Lighting crews on tours and in theatres hang stage lamps from the round tubes of an overhead truss. The rigger stands on a ladder or in a lift with the lamp in one hand, so the truss has to take the weight before anything is tightened. We need a truss clamp that one hand can tighten without tools, and that stays on the lamp for good. The lamp must be able to face any way under the truss, and the clamp must fold flat against it for the road case. A separate safety cable, not part of this job, backs it up.

It works indoors, gets wet at load-in and is stored dry. It should look black from the stalls; small bright spots are accepted.

We make rigging hardware. We have saws, presses, lathes, machining centres, welding and an assembly line, and regular suppliers of castings, forgings, extrusions, mouldings, springs, heat treatment, coatings and standard fasteners.

| Need | Target or limit |
|---|---|
| Yearly volume | 20,000 |
| Heaviest lamp in the hire fleets | 80 kg |
| Proof load | 1.5 times that without yielding, whether the clamp is tightened before or after the lamp hangs |
| Tube | truss of 48 to 51 mm; other tube from 42 to 55 mm |
| Grip on 50 mm tube, tightened by bare hand | at least 700 N |
| Time to tighten on truss tube | 30 s at most |
| Aiming | full turn under the truss; stays as set |
| Folding | 90° each way |
| Lamp's yoke | M10 fastening; hole 10.5 to 13 mm, up to 8 mm thick |
| Overall height, fastening included | 175 mm at most |
| Mass | 0.5 kg at most |
| Works cost | €9 at most |

## Design

**Weight first, grip second**

The rigger has one free hand, so hanging and gripping have to be separate acts. A two-half coupler would grip well, but it carries nothing until its halves are closed round the tube, and that takes a second hand. I want an open hook.

Something must then close under the tube. A toggle lever is quick, but its throw is fixed, and between 42 and 55 mm tube the gap changes by 13 mm, so it would need an adjuster as well. A screw driven straight at the tube suits every size, but puts its whole force on a spot of thin truss wall. I choose a lever jaw, pulled shut by a screw with a hand knob. The screw gives the range, and the jaw's nose spreads the force along a line 14.4 mm long.

**A seat for every tube**

The inside of the hook is a vee of about 106°, with its tip side slightly hollow. I draw it for 40 to 60 mm, which leaves margin at both ends. At 40 mm the tube just reaches the flat between the two faces, so that is the true lower limit. The tube's centre stays on nearly the same line whatever its size. I put the swivel axis about 2 mm from that line, so the lamp hangs close to plumb.

The jaw turns on a pin in the hook's spine. Its gripping face must reach far enough round the tube to leave less than half of it free toward the mouth, or the tube could be squeezed out. On 50 mm the free arc is 159°. On 60 mm it is 171°, which is thin. With the jaw open, the narrowest place on the tube's way in is about 62 mm, at the tip of the swivel screw.

**Force from a hand**

I allow 2.5 N m from a bare hand. On an M8 screw that gives 2500 / (0.2 × 8) = 1560 N. The screw is a swing bolt whose eye sits on a second pin, 37 mm below the jaw's. On 50 mm tube it pulls 35.7 mm from the jaw's pin, and the nose presses 42 mm from it, so the grip is 1560 × 35.7 / 42 = 1330 N. From fully open until the split washer is flat, the knob then travels about 18 mm down the bolt, or 14 turns at 1.25 mm. On 48 mm it is about 16. A longer arm would grip harder but cost more turns.

As the jaw swings, the bolt swings too and shifts in a slot in the tail. If the thrust washer sat on a slope, a knock could slide the bolt slack. So its spot face is cut square to the bolt on 50 mm tube. A stainless spring round the bolt, of 0.85 mm wire and 0.4 N/mm, pushes the tail up against the knob with about 3.4 N, so the mouth stays open by itself.

**What the hook has to stand**

The lamp weighs 785 N and pulls 42 mm from the middle of the spine: 33 N m. The bolt adds 1560 N × 26 mm = 41 N m where the straight spine meets the hook. The slot for jaw and bolt leaves two cheeks, together 15 mm wide and 16.1 mm deep, with a section modulus of 648 mm³. So 74 N m gives about 114 MPa in plain bending. The curve and the slot's end raise it; I estimate a peak of 237 MPa, still to be tested. 6061-T6 yields at 240 or more. That is why the inner corner has a 28 mm radius, and why the slot's end tapers where it breaks through the stretched inner face.

The mass limit settles the metal. The body is about 47 cm³: 127 g in aluminium, 370 g in steel, out of 500 g for everything. The cost aim settles the process. A forging would be strong enough but needs its own dies, trimming and machined faces; a die casting is weaker and less ductile. If the body keeps one outline across its 30 mm width, it can be sawn from an extruded bar, and the vee, foot, nut channel and grip grooves come with the bar. Only the slot and holes are cut. Jaw and knob are made the same way. The jaw's nose is milled to 14.4 mm for the 15 mm slot, which leaves room for two coats of powder.

**Turning and folding within 175 mm**

The lamp could turn on its own M10 fastening, but then that nut must be slackened at every focus. I give the clamp its own swivel. Two separate forks in line below it would use up height, so I nest two U-brackets on one hinge bolt. The hinge lies 18 mm below the foot and the lamp's seat 15.5 mm below the hinge.

The brackets are S355 steel strip, 3.04 mm thick. The inner web is the worst: 22 mm wide with a 10.3 mm hole, and about 30 mm between ears. Taken as hinged at its ends, with the load under the screw's head, it sees 392 N × 10.8 mm / 18 mm³ = 235 MPa, and 353 at proof load, just inside the steel's 355. The hinge nut's squeeze on the ears bends the web the same way and adds to that. It springs them in by 0.4 mm, which by a like sum is some 380 MPa, past the 355 by itself, so the web takes a small set. Aluminium of this thickness yields at 240, so I rule it out. At 20,000 a year a progressive die makes both brackets cheaply, with one thickness and a 2.5 mm inside bend radius.

The swivel is a shoulder screw. Its lock nut tightens against the 12 mm shoulder, so aiming the lamp cannot loosen it. Foot and web take 10.84 mm of that length, and a disc spring in the remaining 1.16 mm supplies the drag. At the hinge, two 0.5 mm washers between the ears do the same.

The M10 fixture screw has a square neck in the outer web, so one spanner fits the lamp. A standard coach bolt's neck is longer than this web and would foul the yoke's hole, so I have a special headed with a 2.9 mm neck. The hinge bolt passes 2 mm from its head and keeps it in.

**Bought parts and assembly**

Swing bolt, shoulder screw, hinge bolt, nuts, washers and disc spring are all standard, which serves the cost aim again. The two pins are cold headed from bolt-steel wire, zinc plated and staked in the cheeks.

Spring and seat washer go on the swing bolt, and the bolt goes through the tail. Jaw and eye enter the slot from the back, and the pins are pushed in and staked. Thrust washer, split washer and knob follow. Then the inner bracket goes on with its screw, disc spring, washer and lock nut. The fixture screw must enter the outer bracket before the hinge bolt blocks it; its washers and nut go on loosely. Friction washers, hinge bolt and lock nut come last.

**Check against the brief**

- Volume: met by the processes chosen.
- 80 kg: not shown in the hook. With the knob tight I estimate 237 MPa of 240, too close for an estimate, so it needs the thicker spine described below, and a test. The inner web yields in its skin, at 235 + 380 = 615 MPa by the simple sum, but holds: fully yielded it bears 1.5 × 18 mm³ × 355 MPa = 9.6 N m, and the lamp asks 392 N × 10.8 mm = 4.2 N m. The set costs the hinge some of its drag.
- Proof load: if tightened beforehand, 238 MPa of 240 in the hook by estimate, so not shown there until the spine is thicker and tested. **Missed** in the inner web: the simple sum gives 353 of 355, and the hinge nut's squeeze on the ears adds some 380 to it. Before release, a thin tube round the hinge bolt must take that squeeze, with a disc spring under the nut to keep up the drag that the springing ears gave, and the inner bracket must be of stronger steel. Still to be worked out are the tube's fit, since by a like sum 0.1 mm of slack between tube and ears adds some 95 MPa, the disc spring's force, and a steel that takes the bend. **Missed** in the hook too if the knob is tightened with the lamp hanging: about 265 MPa in the skin of the cheeks, and 281 if tightened under the full 120 kg. I expect a set of about 0.01 mm in the mouth. Before release, the spine must be made thicker and the hook tested. To bring 281 down to 240 takes 17% more section modulus at the least; how far the metal round the slot's end must grow with the spine is still to be worked out.
- Tube 42 to 55 mm: met, 40 to 60. On 60 mm I would rate it only for a lamp hanging plumb.
- Grip: met, about 1330 N.
- Time: about 16 turns at most on truss tube; to be tested.
- Aiming: full turn met, there is no stop. Holding, at about 1 N m of drag, is to be tested. Thick powder on a thick foot and web can press the disc spring flat, so the coat needs control.
- Folding: the brackets alone give 94° each way. With a lamp on, to be tested: the yoke's face lies 15.5 mm from the hinge axis, level with the staked pin ends, so it folds flat only against the hook's sawn sides, with the knob's wings turned out of its way, and with no margin. The outer bracket must reach further to give one; how far is still to be worked out. Friction alone holds it; there is no latch.
- Yoke: met. With 8 mm of yoke, 1.7 mm of screw shows past the nut.
- Staying on the lamp: not shown. Only a split washer secures the M10 nut, and that locks poorly against shaking on tour. A nylon-insert lock nut must replace both.
- Height: met as drawn, 157 mm of 175. The outer bracket's longer reach will add to it.
- Mass: met as drawn, 0.45 kg of 0.5. The changes needed before release add to it, and their mass is still to be worked out.
- Cost: not costed. Sawn extrusions, die-made brackets and standard fasteners serve it.
- Black: met except for the pin ends and the spring.
- Wet load-in: to be tested. The blackened screws, nuts and washers will spot with rust if put away wet, so they must get a black zinc-flake coat instead.

Nothing keeps the knob on the bolt, so it can be wound right off. That saves a part, but the knob can then fall on people below. Before release, the bolt must be made longer and its end spread once the knob is on. With the mouth open the knob reaches 84 mm from the bolt's pin, so the bolt must grow from 75 mm to about 90; how its end is spread, and how firmly that stops the knob, is still to be worked out. The model doesn't have any of the changes needed before release yet: it still lacks the thicker spine, the tube and disc spring on the hinge bolt, the stronger steel for the inner bracket, the longer swing bolt with its spread end, the outer bracket's longer reach, the lock nut at the lamp and the zinc-flake coat.

design.py (build123d, millimetres) builds the pieces and their assembly, and ends with product, the parts list, where each made piece names the folder of its shop programs. Its other words: bodies: what moves as one, the first standing still; joins: how the copies of a body hold; joints: a tree, each at 0 in the pose drawn; holds_by: the pair that keeps a setting, or hand, or load; stops: copies that meet at the end of a range; followers: pushed along until they touch; springs: their two ends; order: each copy with the way it comes from, and how far; show: about six seconds of the product at work; stands: false if it is held, hung or bolted down; mounted: what a wall, door or bench holds; set: formed after fitting; comes_out: pulls right out; carries: the load of its use; yearly: how many are made in a year; spec: the ratings, loads, sizes and flows of such a product; turn: leaves its place by turning.

FILE: design.py
"""Folding trigger hook clamp: hangs a stage lamp of up to 80 kg from truss tube of 40 to 60 mm; the knob takes 2.5 N m."""
from math import asin, cos, degrees, radians, sqrt, tan

from build123d import *


# Hook body; its origin is the jaw's pin. A corner is (x, y, its radius, radius of the edge that follows).
WIDTH, EDGE_R = 30, 0.4
BOLT_PIN, PIN_HOLE = Vector(37, 0), 6
LOAD_Y = -44.5  # the swivel's axis, which points at the tube
FOOT_OUT, FOOT_IN, LIP = 71, 63.2, 61.2
FOOT_TOP, CHANNEL_TOP, CHANNEL_BOTTOM, FOOT_END = -24.8, -34, -54, -58
BOSS_TOP, SPINE_OUT, SPINE_IN, CROWN_IN = 7, 5.6, -10.5, -22.4
M8_HOLE, SWIVEL_HOLE = 8.5, 10.3
BODY_CORNERS = [
    (-7.3, -73.2, 2.5, 32.3), (-27.2, -29.3, 10, 0),  # crown
    (-3.8, BOSS_TOP, 6.9, 0), (1.6, BOSS_TOP, 6, 0), (5, SPINE_OUT, 10, 0),  # boss of the jaw's pin
    (33, SPINE_OUT, 4, 0), (36, BOSS_TOP, 6, 0), (42.2, BOSS_TOP, 7, 0),  # boss of the bolt's pin
    (60.4, FOOT_TOP, 1, 0), (FOOT_OUT, FOOT_TOP, 3.5, 0), (FOOT_OUT, FOOT_END, 1.5, 0), (LIP, FOOT_END, 2, 0),  # foot
    (LIP, CHANNEL_BOTTOM, 0.8, 0), (FOOT_IN, CHANNEL_BOTTOM, 0.5, 0), (FOOT_IN, CHANNEL_TOP, 0.5, 0),  # nut channel
    (54.8, CHANNEL_TOP, 1, 0), (41.6, SPINE_IN, 10, 0),  # inside of neck and spine
    (-3.8, SPINE_IN, 28, 0), (CROWN_IN, -35.8, 12, 0),
    (CROWN_IN, -47.8, 4, -70), (-5.4, -69.5, 1.8, 0),  # vee for truss tube of 40 to 60 mm
]
SLOT_WIDTH, SLOT_FROM, SLOT_TO = 15, -11, 46  # through the spine, for jaw and bolt
SLOT_CORNER = 3.5  # left by the end mill
# Under the jaw's heel the slot's end tapers, so that it is no notch in the hook's stretched inner face
HEEL_FLOOR, TAPER_POINT, TAPER_FROM, TAPER_R = -10, -14.5, -1.5, 15
# Rows of fine grooves: middle, number, radius and depth. The hook's lie at its tip and beside the slot, with plain seats between them
GRIP_PITCH, GRIP_GROOVE = 1.4, (0.5, 0.2)
SHALLOW_GROOVE = (2, 0.1)  # this row lies in the hook's stretched face, so it is shallow and stands off the slot
BODY_ROWS = [((-10.5, -65), 4, *GRIP_GROOVE), ((-14.4, -24.9), 4, *SHALLOW_GROOVE)]
JAW_ROWS = [((40.9, -22.7), 8, *GRIP_GROOVE)]  # the lands between them bite on every tube from 40 to 60 mm

# Jaw; its origin is its pin
NOSE_WIDTH = SLOT_WIDTH - 0.6
BACK_R = 70  # the tail's back
BELLY_CENTRE, BELLY_R = Vector(76, -11.5), 75.5  # the tail's inside, on which the spring bears
GRIP_R = 36
JAW_CORNERS = [
    (8, -5.2, 20, 0), (-7.9, -9.5, 7, BACK_R),  # heel
    (22.3, 53.1, 4, 0), (27.5, 46.4, 4, -BELLY_R), (4.1, 11.6, 9.5, 0),  # tail
    (40, -11, 25, 0), (50.3, -27.4, 2.3, 0), (45.2, -30.1, 2.3, -GRIP_R), (26, -11.1, 25, 0),  # nose
]
SHOULDER_AT, SHOULDER_ANGLE = 15.7, 20  # the step from nose to tail: distance from the pin, slant
# The tail's slot and the spot face for the thrust washer stand square to the bolt on 50 mm tube, so a knock
# cannot slide the bolt slack. They are measured from the pin, along TAIL_ANGLE and across it.
TAIL_ANGLE, SPOT_AT, SPOT_FLOOR, SPOT_D = 39, 35.7, 25.7, 22.5
TAIL_SLOT_WIDTH, TAIL_SLOT_FROM, TAIL_SLOT_TO = 9, 18, 39.9
JAW_OPEN, JAW_SHUT = 1, -40  # on its stop, and just past a 40 mm tube

# Pins, staked at both ends; cold-drawn bolt steel, since the eye is narrower than the slot and loads its pin in bending
PIN_D = PIN_HOLE - 0.1
PIN_HEAD_D, PIN_HEAD_HEIGHT, DIMPLE_D, DIMPLE_DEPTH = 6.5, 0.5, 3.6, 1.1

# Swing bolt (eye to GB/T 798 M8) and what it carries, measured along it from its pin
BOLT_ANGLE, BOLT_D, BOLT_PITCH, BOLT_PLAIN = 121, 8, 1.25, 10
BOLT_LENGTH, EYE_D, EYE_WIDTH = 75, 14, 10
SPRING_D, SPRING_WIRE, SPRING_COILS = 14, 0.85, 5
SPRING_FREE = 41
SEAT_SHIFT = 0.4  # the tail's slant pushes spring and seat washer toward its tip
KNOB_AT, KNOB_TURN = 56.2, 13.5

# Knob, of Z section; its origin is the face of its hub
HUB_D, HUB_HEIGHT, HUB_CHAMFER, WING_HEIGHT = 12.5, 7, 0.4, 21
KNOB_SPAN, KNOB_THICK, WING_THICK, KNOB_RIDGE, KNOB_VALLEY, KNOB_CORNER = 55, 13, 6, 3, 8.5, 1
GROOVES, GROOVE_PITCH, GROOVES_AT, GROOVE_R, GROOVE_DEPTH = 8, 1.8, 18.2, 0.6, 0.45

# Washers: bore, outside, thickness
SEAT_WASHER, THRUST_WASHER = (11.5, 19, 0.8), (9, 21, 1.6)  # their wide bores let them tilt with the tail
FIXTURE_WASHER, NUT_WASHER = (10.5, 24, 1.25), (8.4, 17, 1)
FRICTION_WASHER, EAR_PLAY = (8.4, 16, 0.5), 0.2  # the play takes two coats and lets the washer slide in
# The disc spring's long travel takes up the scatter of foot, web and their coats
DISC_SPRING = (11.2, 22.5, 0.6)  # DIN 2093 C22.5, 1.4 high when free; it presses with about 400 N
# Split washers (GB/T 93): bore, side of the square wire; free, they stand two wires high
SPLIT_M8, SPLIT_M10 = (8.1, 2.1), (10.2, 2.6)
# Nuts: thread, across flats, height of the hexagon, height over the nylon insert
LOCK_NUT, FIXTURE_NUT = (8, 13, 5.5, 8), (10, 16, 8.4)
# Screws: thread, length, head diameter, head height
HINGE_BOLT, HINGE_KEY = (8, 50, 13, 8), 6
SWIVEL_SCREW = (8, 23, 16, 3.8)
SWIVEL_SHOULDER_D, SWIVEL_SHOULDER, DRIVER_SLOT = 10, 12, (2, 1.9)  # the nut is locked against this shoulder
FIXTURE_SCREW, M10_PITCH = (10, 25, 17.5, 6.5), 1.5  # M10 for the hole in a lamp's yoke
DOME_RIM, SCREW_LEAD = 0.8, 0.6
# The fixture screw's square neck keys it to the web and ends inside it; the hinge bolt keeps it from backing out
NECK, NECK_LENGTH, NECK_R, NECK_HOLE = 10, 2.9, 1, 10.4

# Brackets; their origin is the middle of the hinge. Span is over the ears, reach is to the outside of the web.
SHEET = 3.04
BEND_R = 2.5
INNER_SPAN, INNER_WIDTH, INNER_REACH, INNER_TIP = 33, 22, 17, 9
OUTER_SPAN, OUTER_WIDTH, OUTER_REACH = INNER_SPAN + 2 * (FRICTION_WASHER[2] + EAR_PLAY + SHEET), 32, 15.5
SWIVEL_GAP = FOOT_IN + SWIVEL_SHOULDER - SHEET - FOOT_OUT  # between foot and web, for the disc spring
FOLD_X, FOLD_RANGE = FOOT_OUT + SWIVEL_GAP + INNER_REACH, 94
YOKE_GAP = 3.5  # the nut stands loose; it takes a lamp's yoke up to 8 thick
MID = OUTER_WIDTH / 2  # height of the clamp's middle plane


def polar(length, angle):
    return Vector(length, 0).rotate(Axis.Z, angle)


SPOT = Plane((0, 0), polar(1, TAIL_ANGLE), polar(1, TAIL_ANGLE + 90)).offset(SPOT_FLOOR)  # the spot face's floor


def profile(corners):
    """A face through corners (x, y, corner radius, radius of the next edge or 0)."""
    with BuildSketch() as sketch:
        with BuildLine():
            for start, end in zip(corners, corners[1:] + corners[:1]):
                if start[3]:
                    RadiusArc(start[:2], end[:2], start[3])
                else:
                    Line(start[:2], end[:2])
        make_face()
        for x, y, radius, _ in corners:
            if radius:
                fillet(sketch.vertices().sort_by_distance((x, y, 0))[0], radius)
    face = sketch.face()
    return face if face.normal_at().Z > 0 else -face


def grip_grooves(face, rows):
    """Rows of fine grooves along the rim of a profile."""
    with BuildSketch() as grooves:
        for place, count, radius, depth in rows:
            edge = face.edges().sort_by_distance((*place, 0))[0]
            middle = edge.param_at_point(edge.closest_points(Vector(place))[0])
            for k in range(count):
                at = middle + (k - (count - 1) / 2) * GRIP_PITCH / edge.length
                out = (edge % at).rotate(Axis.Z, 90) * (radius - depth)
                with Locations(edge @ at + (-out if face.is_inside(edge @ at + out) else out)):
                    Circle(radius)
    return grooves.sketch


def slot_plan(tapered):
    """The slot in the spine, seen from the back."""
    half = SLOT_WIDTH / 2
    end = ([(TAPER_FROM, half, TAPER_R, 0), (TAPER_POINT, 0, SLOT_CORNER, 0), (TAPER_FROM, -half, TAPER_R, 0)] if tapered
           else [(SLOT_FROM, half, SLOT_CORNER, 0), (SLOT_FROM, -half, SLOT_CORNER, 0)])
    return profile([*end, (SLOT_TO, -half, SLOT_CORNER, 0), (SLOT_TO, half, SLOT_CORNER, 0)])


def tail_slot_plan():
    with BuildSketch() as plan, Locations(((TAIL_SLOT_FROM + TAIL_SLOT_TO) / 2, 0)):
        SlotOverall(TAIL_SLOT_TO - TAIL_SLOT_FROM, TAIL_SLOT_WIDTH)
    return plan.face()


def knob_section():
    half = [(-KNOB_SPAN / 2, KNOB_THICK / 2), (KNOB_RIDGE, KNOB_THICK / 2),
            (KNOB_VALLEY, WING_THICK - KNOB_THICK / 2), (KNOB_SPAN / 2, WING_THICK - KNOB_THICK / 2)]
    outline = profile([(side * x, -side * y, KNOB_CORNER, 0) for side in (1, -1) for x, y in half])
    with BuildSketch() as section:
        add(outline)
        with PolarLocations(0, 2), Locations((GROOVES_AT, (KNOB_THICK - WING_THICK) / 2)):
            with GridLocations(GROOVE_PITCH, WING_THICK + 2 * (GROOVE_R - GROOVE_DEPTH), GROOVES, 2):
                Circle(GROOVE_R, mode=Mode.SUBTRACT)
    return section.face()


def make_hook_body():
    outline = profile(BODY_CORNERS)
    grooves = grip_grooves(outline, BODY_ROWS)
    storeys = [(slot_plan(False), HEEL_FLOOR), (slot_plan(True), FOOT_TOP)]
    with BuildPart() as body:
        extrude(outline, WIDTH / 2, both=True)
        fillet(body.faces().filter_by(Axis.Z).edges(), EDGE_R)
        extrude(grooves, WIDTH / 2, both=True, mode=Mode.SUBTRACT)
        for plan, floor in storeys:
            with BuildSketch(Plane.XZ.offset(-floor)):
                add(plan)
            extrude(amount=floor - 2 * BOSS_TOP, mode=Mode.SUBTRACT)
        with Locations((0, 0), BOLT_PIN):
            Hole(PIN_HOLE / 2)
        with BuildSketch(Plane.YZ.offset(FOOT_IN)):
            with Locations((LOAD_Y, 0)):
                Circle(SWIVEL_HOLE / 2)
        extrude(amount=FOOT_OUT - FOOT_IN, mode=Mode.SUBTRACT)
    return body.part


def make_jaw():
    outline = profile(JAW_CORNERS)
    grooves, slot = grip_grooves(outline, JAW_ROWS), tail_slot_plan()
    across = polar(1, SHOULDER_ANGLE + 90)
    with BuildPart() as jaw:
        extrude(outline, WIDTH / 2, both=True)
        fillet(jaw.faces().filter_by(Axis.Z).edges(), EDGE_R)
        split(bisect_by=Plane(across * SHOULDER_AT, z_dir=across))
        extrude(outline, NOSE_WIDTH / 2, both=True)
        extrude(grooves, WIDTH / 2, both=True, mode=Mode.SUBTRACT)
        Hole(PIN_HOLE / 2)
        with BuildSketch(SPOT):
            with Locations((SPOT_AT, 0)):
                Circle(SPOT_D / 2)
        extrude(amount=SPOT_D, mode=Mode.SUBTRACT)
        with BuildSketch(SPOT):
            add(slot)
        extrude(amount=-SPOT_FLOOR, mode=Mode.SUBTRACT)
    return jaw.part


def make_knob():
    section = knob_section()
    with BuildPart() as knob:
        extrude(Pos(Z=HUB_HEIGHT) * section, WING_HEIGHT)
        with BuildSketch():
            Circle(HUB_D / 2)
        extrude(amount=HUB_HEIGHT)
        chamfer(knob.edges().group_by(Axis.Z)[0], HUB_CHAMFER)
        Hole(BOLT_D / 2)  # tapped M8 right through
    return knob.part


def make_pin():
    """As staked: the rim round each dimple is spread over the cheek."""
    cheek, end = WIDTH / 2, WIDTH / 2 + PIN_HEAD_HEIGHT
    half = [(0, end - DIMPLE_DEPTH), (DIMPLE_D / 2, end), (PIN_D / 2, end), (PIN_HEAD_D / 2, cheek), (PIN_D / 2, cheek)]
    with BuildPart() as pin:
        with BuildSketch(Plane.XZ):
            Polygon(*half, *[(r, -z) for r, z in reversed(half)], align=None)
        revolve()
    return pin.part


def make_fixture_screw():
    """A domed head over a square neck; the thread is rolled up to one pitch from the neck."""
    thread, length, head, height = FIXTURE_SCREW
    blank, start = (thread - 0.65 * M10_PITCH) / 2, -NECK_LENGTH - M10_PITCH
    with BuildPart() as screw:
        with BuildSketch(Plane.XZ):
            with BuildLine():
                Polyline((0, height), (0, -length), (blank - SCREW_LEAD, -length), (thread / 2, M10_PITCH - length),
                         (thread / 2, start), (blank, start), (blank, 0), (head / 2, 0), (head / 2, DOME_RIM))
                TangentArc((0, height), (head / 2, DOME_RIM), tangent=(1, 0))
            make_face()
        revolve()
        with BuildSketch():
            RectangleRounded(NECK, NECK, NECK_R)
        extrude(amount=-NECK_LENGTH)
    return screw.part


def u_bracket(span, width, reach, tip, web_hole):
    """The web lies toward +x; the round ears end tip past the hinge."""
    with BuildPart() as bracket:
        with BuildSketch():
            with Locations((reach - span, 0)):
                RectangleRounded(2 * span, span, BEND_R + SHEET)
                RectangleRounded(2 * (span - SHEET), span - 2 * SHEET, BEND_R, mode=Mode.SUBTRACT)
        extrude(amount=width / 2, both=True)
        with BuildSketch(Plane.XZ):
            with Locations((span / 2 + width / 2 - tip, 0)):
                SlotCenterToCenter(span, width)
            Circle(M8_HOLE / 2, mode=Mode.SUBTRACT)
        extrude(amount=span, both=True, mode=Mode.INTERSECT)
        with BuildSketch(Plane.YZ.offset(reach)):
            add(web_hole)
        extrude(amount=-SHEET, mode=Mode.SUBTRACT)
    return bracket.part


def make_inner_bracket():
    return u_bracket(INNER_SPAN, INNER_WIDTH, INNER_REACH, INNER_TIP, Circle(SWIVEL_HOLE / 2))


def make_outer_bracket():
    square = RectangleRounded(NECK_HOLE, NECK_HOLE, NECK_R)
    return u_bracket(OUTER_SPAN, OUTER_WIDTH, OUTER_REACH, OUTER_WIDTH / 2, square)


def ring(bore, outside, height):
    with BuildPart() as part:
        with BuildSketch():
            Circle(outside / 2)
            Circle(bore / 2, mode=Mode.SUBTRACT)
        extrude(amount=height)
    return part.part


def make_spring():
    """The room that the coil takes."""
    return ring(SPRING_D - 2 * SPRING_WIRE, SPRING_D, SPRING_FITTED)


def make_swing_bolt():
    with BuildPart() as bolt:
        Sphere(EYE_D / 2)
        Box(EYE_D, EYE_WIDTH, EYE_D, mode=Mode.INTERSECT)
        with BuildSketch():
            Circle(BOLT_D / 2)
        extrude(amount=BOLT_LENGTH)
        chamfer(bolt.edges().group_by(Axis.Z)[-1], BOLT_PITCH / 2)
        with Locations(Plane.XZ):
            Hole(PIN_HOLE / 2)
    return bolt.part


def make_split_washer(bore, wire, wrap=0.97):
    with BuildPart() as washer:
        with BuildLine() as coil:
            Helix(wire / wrap, wire, (bore + wire) / 2)
        with BuildSketch(Plane.XZ):
            with Locations((bore / 2, 0)):
                Rectangle(wire, wire, align=Align.MIN)
        sweep(path=coil.line, is_frenet=True)
    return washer.part


def make_nut(thread, flats, hexagon, height=0):
    """A hexagon nut; with a height, it has a collar round a nylon insert."""
    bevel = flats / 20
    with BuildPart() as nut:
        Cylinder(flats / 2 + 2 * bevel, hexagon, align=(Align.CENTER, Align.CENTER, Align.MIN))
        chamfer(nut.edges().filter_by(GeomType.CIRCLE), 1.9 * bevel)
        with BuildSketch():
            RegularPolygon(flats / 2, 6, major_radius=False)
        extrude(amount=hexagon, mode=Mode.INTERSECT)
        if height:
            with BuildSketch():
                Circle((flats - bevel) / 2)
            extrude(amount=height)
            fillet(nut.edges().group_by(Axis.Z)[-1], bevel)
        Hole(thread / 2)
    return nut.part


def make_disc_spring(bore, outside, thick):
    """As fitted: the rim bears on the foot, the bore's edge on the web."""
    with BuildPart() as disc:
        with BuildSketch(Plane.XZ):
            Polygon((outside / 2, 0), (outside / 2, thick), (bore / 2, SWIVEL_GAP), (bore / 2, SWIVEL_GAP - thick), align=None)
        revolve()
    return disc.part


def screw_blank(thread, length, head, height, edge):
    with BuildPart() as screw:
        Cylinder(head / 2, height, align=(Align.CENTER, Align.CENTER, Align.MIN))
        fillet(screw.edges().group_by(Axis.Z)[-1], edge)
        Cylinder(thread / 2, length, align=(Align.CENTER, Align.CENTER, Align.MAX))
        chamfer(screw.edges().group_by(Axis.Z)[0], SCREW_LEAD)
    return screw.part


def make_hinge_bolt():
    blank, height = screw_blank(*HINGE_BOLT, edge=0.8), HINGE_BOLT[3]
    with BuildPart() as bolt:
        add(blank)
        with BuildSketch(Plane.XY.offset(height)):
            RegularPolygon(HINGE_KEY / 2, 6, major_radius=False)
        extrude(amount=-0.6 * height, mode=Mode.SUBTRACT)
    return bolt.part


def make_swivel_screw():
    blank, (head, height) = screw_blank(*SWIVEL_SCREW, edge=1.6), SWIVEL_SCREW[2:]
    with BuildPart() as screw:
        add(blank)
        Cylinder(SWIVEL_SHOULDER_D / 2, SWIVEL_SHOULDER, align=(Align.CENTER, Align.CENTER, Align.MAX))
        with BuildSketch(Plane.XY.offset(height)):
            Rectangle(head, DRIVER_SLOT[0])
        extrude(amount=-DRIVER_SLOT[1], mode=Mode.SUBTRACT)
    return screw.part


# Places
X, Y, Z = Vector(1, 0, 0), Vector(0, 1, 0), Vector(0, 0, 1)
JAW_PIVOT, BOLT_PIVOT, HINGE = Z * MID, Z * MID + BOLT_PIN, Vector(FOLD_X, LOAD_Y, MID)
ALONG, ACROSS = polar(1, BOLT_ANGLE), polar(1, BOLT_ANGLE - 90)


def on_bolt(distance, aside=0):
    return Plane(BOLT_PIVOT + ALONG * distance + ACROSS * aside, ACROSS, ALONG).location


def on_swivel(x, way=1):
    return Plane((x, LOAD_Y, MID), Y, X * way).location


def on_hinge(y):
    return Plane(HINGE + Y * y, Z, Y * y).location


THRUST_TILT = TAIL_ANGLE + 90 - BOLT_ANGLE
THRUST_AT = (SPOT_FLOOR + THRUST_WASHER[2] / 2 - BOLT_PIN.dot(SPOT.z_dir)) / cos(radians(THRUST_TILT))
THRUST = on_bolt(THRUST_AT) * Rot(Y=-THRUST_TILT) * Pos(Z=-THRUST_WASHER[2] / 2)
SEAT_R = sqrt(BELLY_R**2 - (SEAT_WASHER[1] / 2 + SEAT_SHIFT) ** 2) - SEAT_WASHER[2]  # its rim lies in the belly's arc
SEAT_TILT = degrees(asin((BELLY_CENTRE - BOLT_PIN).dot(ACROSS) / SEAT_R))
SEAT_AT = (BELLY_CENTRE - BOLT_PIN).dot(ALONG) + SEAT_R * cos(radians(SEAT_TILT))
SEAT = on_bolt(SEAT_AT) * Rot(Y=-SEAT_TILT) * Pos(X=SEAT_SHIFT)
SPRING_FROM = sqrt((EYE_D / 2) ** 2 - (SPRING_D / 2 - SPRING_WIRE - SEAT_SHIFT) ** 2)  # it sits on the eye
SPRING_TO = SEAT_AT - (SPRING_D / 2 - SEAT_SHIFT) * tan(radians(SEAT_TILT))
SPRING_FITTED = SPRING_TO - SPRING_FROM
SPLIT_AT = KNOB_AT - 2 * SPLIT_M8[1]
WASHER_X = FOLD_X + OUTER_REACH + YOKE_GAP
NUT_X = WASHER_X + FIXTURE_WASHER[2] + 2 * SPLIT_M10[1]

if __name__ == "__main__":
    pin, friction_washer, lock_nut = make_pin(), ring(*FRICTION_WASHER), make_nut(*LOCK_NUT)
    assembly = Compound(children=[
        Pos(JAW_PIVOT) * make_hook_body(),  # Hook body-1
        Pos(JAW_PIVOT) * make_jaw(),  # Jaw-1
        *[Pos(place) * pin for place in (JAW_PIVOT, BOLT_PIVOT)],  # Pin
        on_bolt(0) * make_swing_bolt(),  # Swing bolt-1
        on_bolt(SPRING_FROM, SEAT_SHIFT) * make_spring(),  # Spring-1
        SEAT * ring(*SEAT_WASHER),  # Seat washer-1
        THRUST * ring(*THRUST_WASHER),  # Thrust washer-1
        on_bolt(SPLIT_AT) * make_split_washer(*SPLIT_M8),  # Knob lock washer-1
        on_bolt(KNOB_AT) * Rot(Z=-KNOB_TURN) * make_knob(),  # Knob-1
        Pos(HINGE) * Rot(Z=180) * make_inner_bracket(),  # Inner bracket-1
        on_swivel(FOOT_OUT) * make_disc_spring(*DISC_SPRING),  # Swivel washer-1
        on_swivel(FOLD_X - INNER_REACH + SHEET) * make_swivel_screw(),  # Swivel screw-1
        on_swivel(FOOT_IN, -1) * ring(*NUT_WASHER),  # Nut washer-1
        on_swivel(FOOT_IN - NUT_WASHER[2], -1) * Rot(Z=10) * lock_nut,  # Swivel nut-1
        Pos(HINGE) * make_outer_bracket(),  # Outer bracket-1
        *[on_hinge(side * INNER_SPAN / 2) * friction_washer for side in (-1, 1)],  # Friction washer
        on_hinge(-OUTER_SPAN / 2) * make_hinge_bolt(),  # Hinge bolt-1
        on_hinge(OUTER_SPAN / 2) * Rot(Z=10) * lock_nut,  # Hinge nut-1
        on_swivel(FOLD_X + OUTER_REACH - SHEET, -1) * make_fixture_screw(),  # Fixture screw-1
        on_swivel(WASHER_X) * ring(*FIXTURE_WASHER),  # Fixture washer-1
        on_swivel(WASHER_X + FIXTURE_WASHER[2]) * make_split_washer(*SPLIT_M10),  # Fixture lock washer-1
        on_swivel(NUT_X) * make_nut(*FIXTURE_NUT),  # Fixture nut-1
    ])


def thread(male, d, pitch, start, end):
    return {"threads": [{"male": male, "d": d, "pitch": pitch, "from": [0, 0, start], "to": [0, 0, end]}]}


POWDER = "#161a21 paint"
ALUMINIUM = {"material": "aluminium 6061-T6", "finish": POWDER}
STEEL = {"material": "structural steel S355", "finish": POWDER}  # S355MC strip, for cold forming
BOLT_STEEL = "bolt steel 23MnB4"
BLACK = {"material": "steel", "finish": "blackened steel"}

NYLOC = {"bought": "DIN 985 nylon-insert lock nut M8", **BLACK, **thread(False, LOCK_NUT[0], BOLT_PITCH, 0, LOCK_NUT[3])}
TURN = 360

product = {
    "name": "Folding trigger hook clamp",
    "yearly": 20000,
    "pieces": {
        "Hook body": {"folder": "hook_body", **ALUMINIUM},
        "Jaw": {"folder": "jaw", **ALUMINIUM},
        "Knob": {"folder": "knob", **ALUMINIUM, **thread(False, BOLT_D, BOLT_PITCH, 0, HUB_HEIGHT + WING_HEIGHT)},
        "Inner bracket": {"folder": "inner_bracket", **STEEL},
        "Outer bracket": {"folder": "outer_bracket", **STEEL},
        "Pin": {"folder": "pin", "material": BOLT_STEEL, "finish": "zinc steel", "set": True},
        "Fixture screw": {"folder": "fixture_screw", "material": BOLT_STEEL, "finish": "blackened steel",
                          **thread(True, FIXTURE_SCREW[0], M10_PITCH, -NECK_LENGTH - M10_PITCH, -FIXTURE_SCREW[1])},
        "Spring": {"folder": "spring", "material": "stainless steel 304", "finish": "stainless steel"},
        "Swing bolt": {"bought": "fully threaded swing bolt M8x75, class 8.8", **BLACK,
                       **thread(True, BOLT_D, BOLT_PITCH, BOLT_PLAIN, BOLT_LENGTH)},
        "Seat washer": {"bought": "AN960-716L flat washer 11.5 x 19 x 0.8", **BLACK},
        "Thrust washer": {"bought": "BS 4320 form F flat washer 9 x 21 x 1.6", **BLACK},
        "Knob lock washer": {"bought": "GB/T 93 split lock washer 8", **BLACK},
        "Swivel washer": {"bought": "DIN 2093 disc spring C22.5, 22.5 x 11.2 x 0.6", **BLACK},
        "Swivel screw": {"bought": "DIN 923 slotted shoulder screw M8x12, class 8.8", **BLACK,
                         **thread(True, SWIVEL_SCREW[0], BOLT_PITCH, -SWIVEL_SHOULDER, -SWIVEL_SCREW[1])},
        "Nut washer": {"bought": "BS 4320 form B flat washer 8.4 x 17 x 1", **BLACK},
        "Swivel nut": NYLOC,
        "Friction washer": {"bought": "thin flat washer 8.4 x 16 x 0.5", **BLACK},
        "Hinge bolt": {"bought": "ISO4762 M8x50", **BLACK},
        "Hinge nut": NYLOC,
        "Fixture washer": {"bought": "BS 4320 form D flat washer 10.5 x 24 x 1.25", **BLACK},
        "Fixture lock washer": {"bought": "GB/T 93 split lock washer 10", **BLACK},
        "Fixture nut": {"bought": "ISO4032 M10", **BLACK},
    },
    "bodies": {
        "hook": ["Hook body-1"],
        "jaw": ["Jaw-1", "Seat washer-1", "Thrust washer-1"],
        "bolt": ["Swing bolt-1"],
        "lock washer": ["Knob lock washer-1"],
        "knob": ["Knob-1"],
        "inner bracket": ["Inner bracket-1", "Swivel screw-1", "Swivel washer-1", "Nut washer-1", "Swivel nut-1"],
        "outer bracket": ["Outer bracket-1", "Hinge bolt-1", "Hinge nut-1", "Friction washer-1", "Friction washer-2",
                          "Fixture screw-1"],
        "fixture nut": ["Fixture nut-1", "Fixture lock washer-1", "Fixture washer-1"],
    },
    "joins": [["Pin-1", "Hook body-1", "stake"], ["Pin-2", "Hook body-1", "stake"]],
    "joints": [
        {"name": "jaw", "type": "hinge", "on": "hook", "moves": "jaw", "at": JAW_PIVOT, "axis": Z, "range": [JAW_SHUT, JAW_OPEN]},
        {"name": "swing", "type": "hinge", "on": "hook", "moves": "bolt", "at": BOLT_PIVOT, "axis": Z, "range": [-34, 1]},
        # The tube stops the knob; with no tube it runs on for a few turns, until the spring is solid
        {"name": "knob", "type": "screw", "on": "bolt", "moves": "knob", "at": on_bolt(KNOB_AT).position, "axis": ALONG,
         "pitch": BOLT_PITCH, "range": [-20.2 * TURN, 15 * TURN], "comes_out": True},
        {"name": "washer", "type": "slide", "on": "bolt", "moves": "lock washer", "at": on_bolt(SPLIT_AT).position,
         "axis": ALONG, "range": [-26.5, 0.8]},
        # Web and foot turn on the screw's shoulder; its nut is locked at 10 N m, and the disc spring gives about 1 N m of drag
        {"name": "swivel", "type": "hinge", "on": "hook", "moves": "inner bracket", "at": (FOOT_OUT, LOAD_Y, MID), "axis": X,
         "holds_by": ["Swivel washer-1", "Hook body-1"]},
        # The lock nut draws the outer ears onto the washers and springs the inner ears in by 0.4, for about 1 N m of drag
        {"name": "fold", "type": "hinge", "on": "inner bracket", "moves": "outer bracket", "at": HINGE, "axis": Y,
         "range": [-FOLD_RANGE, FOLD_RANGE], "holds_by": ["Friction washer-1", "Inner bracket-1"]},
        {"name": "fixture nut", "type": "screw", "on": "outer bracket", "moves": "fixture nut", "at": (NUT_X, LOAD_Y, MID),
         "axis": X, "pitch": M10_PITCH, "range": [-YOKE_GAP / M10_PITCH * TURN, 9 * TURN], "comes_out": True},
    ],
    "stops": [{"joint": "jaw", "at": JAW_OPEN, "between": ["Jaw-1", "Hook body-1"]},
              *[{"joint": "fold", "at": side * FOLD_RANGE, "between": ["Outer bracket-1", "Inner bracket-1"]} for side in (-1, 1)]],
    # The spring keeps tail and washers against the knob, and the slack bolt leans on the end of the tail's slot.
    "followers": [{"joint": "washer", "between": ["Knob lock washer-1", "Knob-1"], "toward": 1},
                  *2 * [{"joint": "jaw", "between": ["Thrust washer-1", "Knob lock washer-1"], "toward": 1},
                        {"joint": "swing", "between": ["Swing bolt-1", "Jaw-1"], "toward": -1}]],
    "springs": [{"copy": "Spring-1", "from": ["bolt", on_bolt(SPRING_FROM, SEAT_SHIFT).position],
                 "to": ["jaw", on_bolt(SPRING_TO, SEAT_SHIFT).position]}],
    "order": [
        {"put": ["Hook body-1"]},
        {"group": "lever", "steps": [
            {"put": ["Swing bolt-1"]},
            {"put": ["Spring-1"], "from": ALONG, "travel": 75},
            {"put": ["Seat washer-1"], "from": ALONG, "travel": 45},
            {"put": ["Jaw-1"], "from": ALONG, "travel": 115,
             "turn": {"at": (SEAT * Pos(X=SEAT_WASHER[1] / 2)).position, "axis": Z, "angle": -10}},
        ]},
        {"put": ["@lever"], "from": Y, "travel": 55, "turn": {"at": JAW_PIVOT, "axis": Z, "angle": -15}},
        {"put": ["Pin-1", "Pin-2"], "from": Z, "travel": 30},
        {"put": ["Thrust washer-1"], "from": ALONG, "travel": 35},
        {"put": ["Knob lock washer-1"], "from": ALONG, "travel": 30},
        {"put": ["Knob-1"], "from": ALONG, "travel": 25},
        {"group": "swivel", "steps": [
            {"put": ["Inner bracket-1"]},
            {"put": ["Swivel screw-1"], "from": X, "travel": 50},
            {"put": ["Swivel washer-1"], "from": -X, "travel": 25},
        ]},
        {"put": ["@swivel"], "from": X, "travel": 25},
        {"put": ["Nut washer-1"], "from": -X, "travel": 12},
        {"put": ["Swivel nut-1"], "from": -X, "travel": 12},
        {"group": "mount", "steps": [
            {"put": ["Outer bracket-1"]},
            {"put": ["Fixture screw-1"], "from": -X, "travel": 55},
            {"put": ["Fixture washer-1"], "from": X, "travel": 25},
            {"put": ["Fixture lock washer-1"], "from": X, "travel": 20},
            {"put": ["Fixture nut-1"], "from": X, "travel": 15},
        ]},
        {"put": ["@mount"], "from": X, "travel": 35},
        {"put": ["Friction washer-1", "Friction washer-2"], "from": Z, "travel": 30},
        {"put": ["Hinge bolt-1"], "from": -Y, "travel": 55},
        {"put": ["Hinge nut-1"], "from": Y, "travel": 12},
    ],
    "show": [
        {"move": {"knob": -19.5 * TURN}, "seconds": 2.5},
        {"move": {"swivel": 90}, "seconds": 0.8},
        {"move": {"swivel": 0}, "seconds": 0.6},
        {"move": {"knob": 0}, "seconds": 1.5},
        {"move": {"fold": -90}, "seconds": 0.8},
        {"move": {"fold": 0}, "seconds": 0.6},
    ],
    "spec": {"size": [157, 159, 32], "grams": 450, "mates": [["Fixture screw-1", "M10"]],
             # The jaw is a hinge, so its output is a moment in N mm: 700 N on the tube, 41 mm from the pin
             "work": [{"drive": "knob", "by": "hand", "out": "jaw", "travel": 40, "newtons": 700 * 41}],
             "loads": [{"joint": "knob", "newton_metres": 2.5}]},
    "stands": False,
    "mounted": ["Hook body-1"],  # it hangs on the truss tube by its vee, and the jaw holds it there
    "carries": [{"on": ["Fixture screw-1"], "newtons": 785, "way": X}],  # 80 kg; in use X points down
}
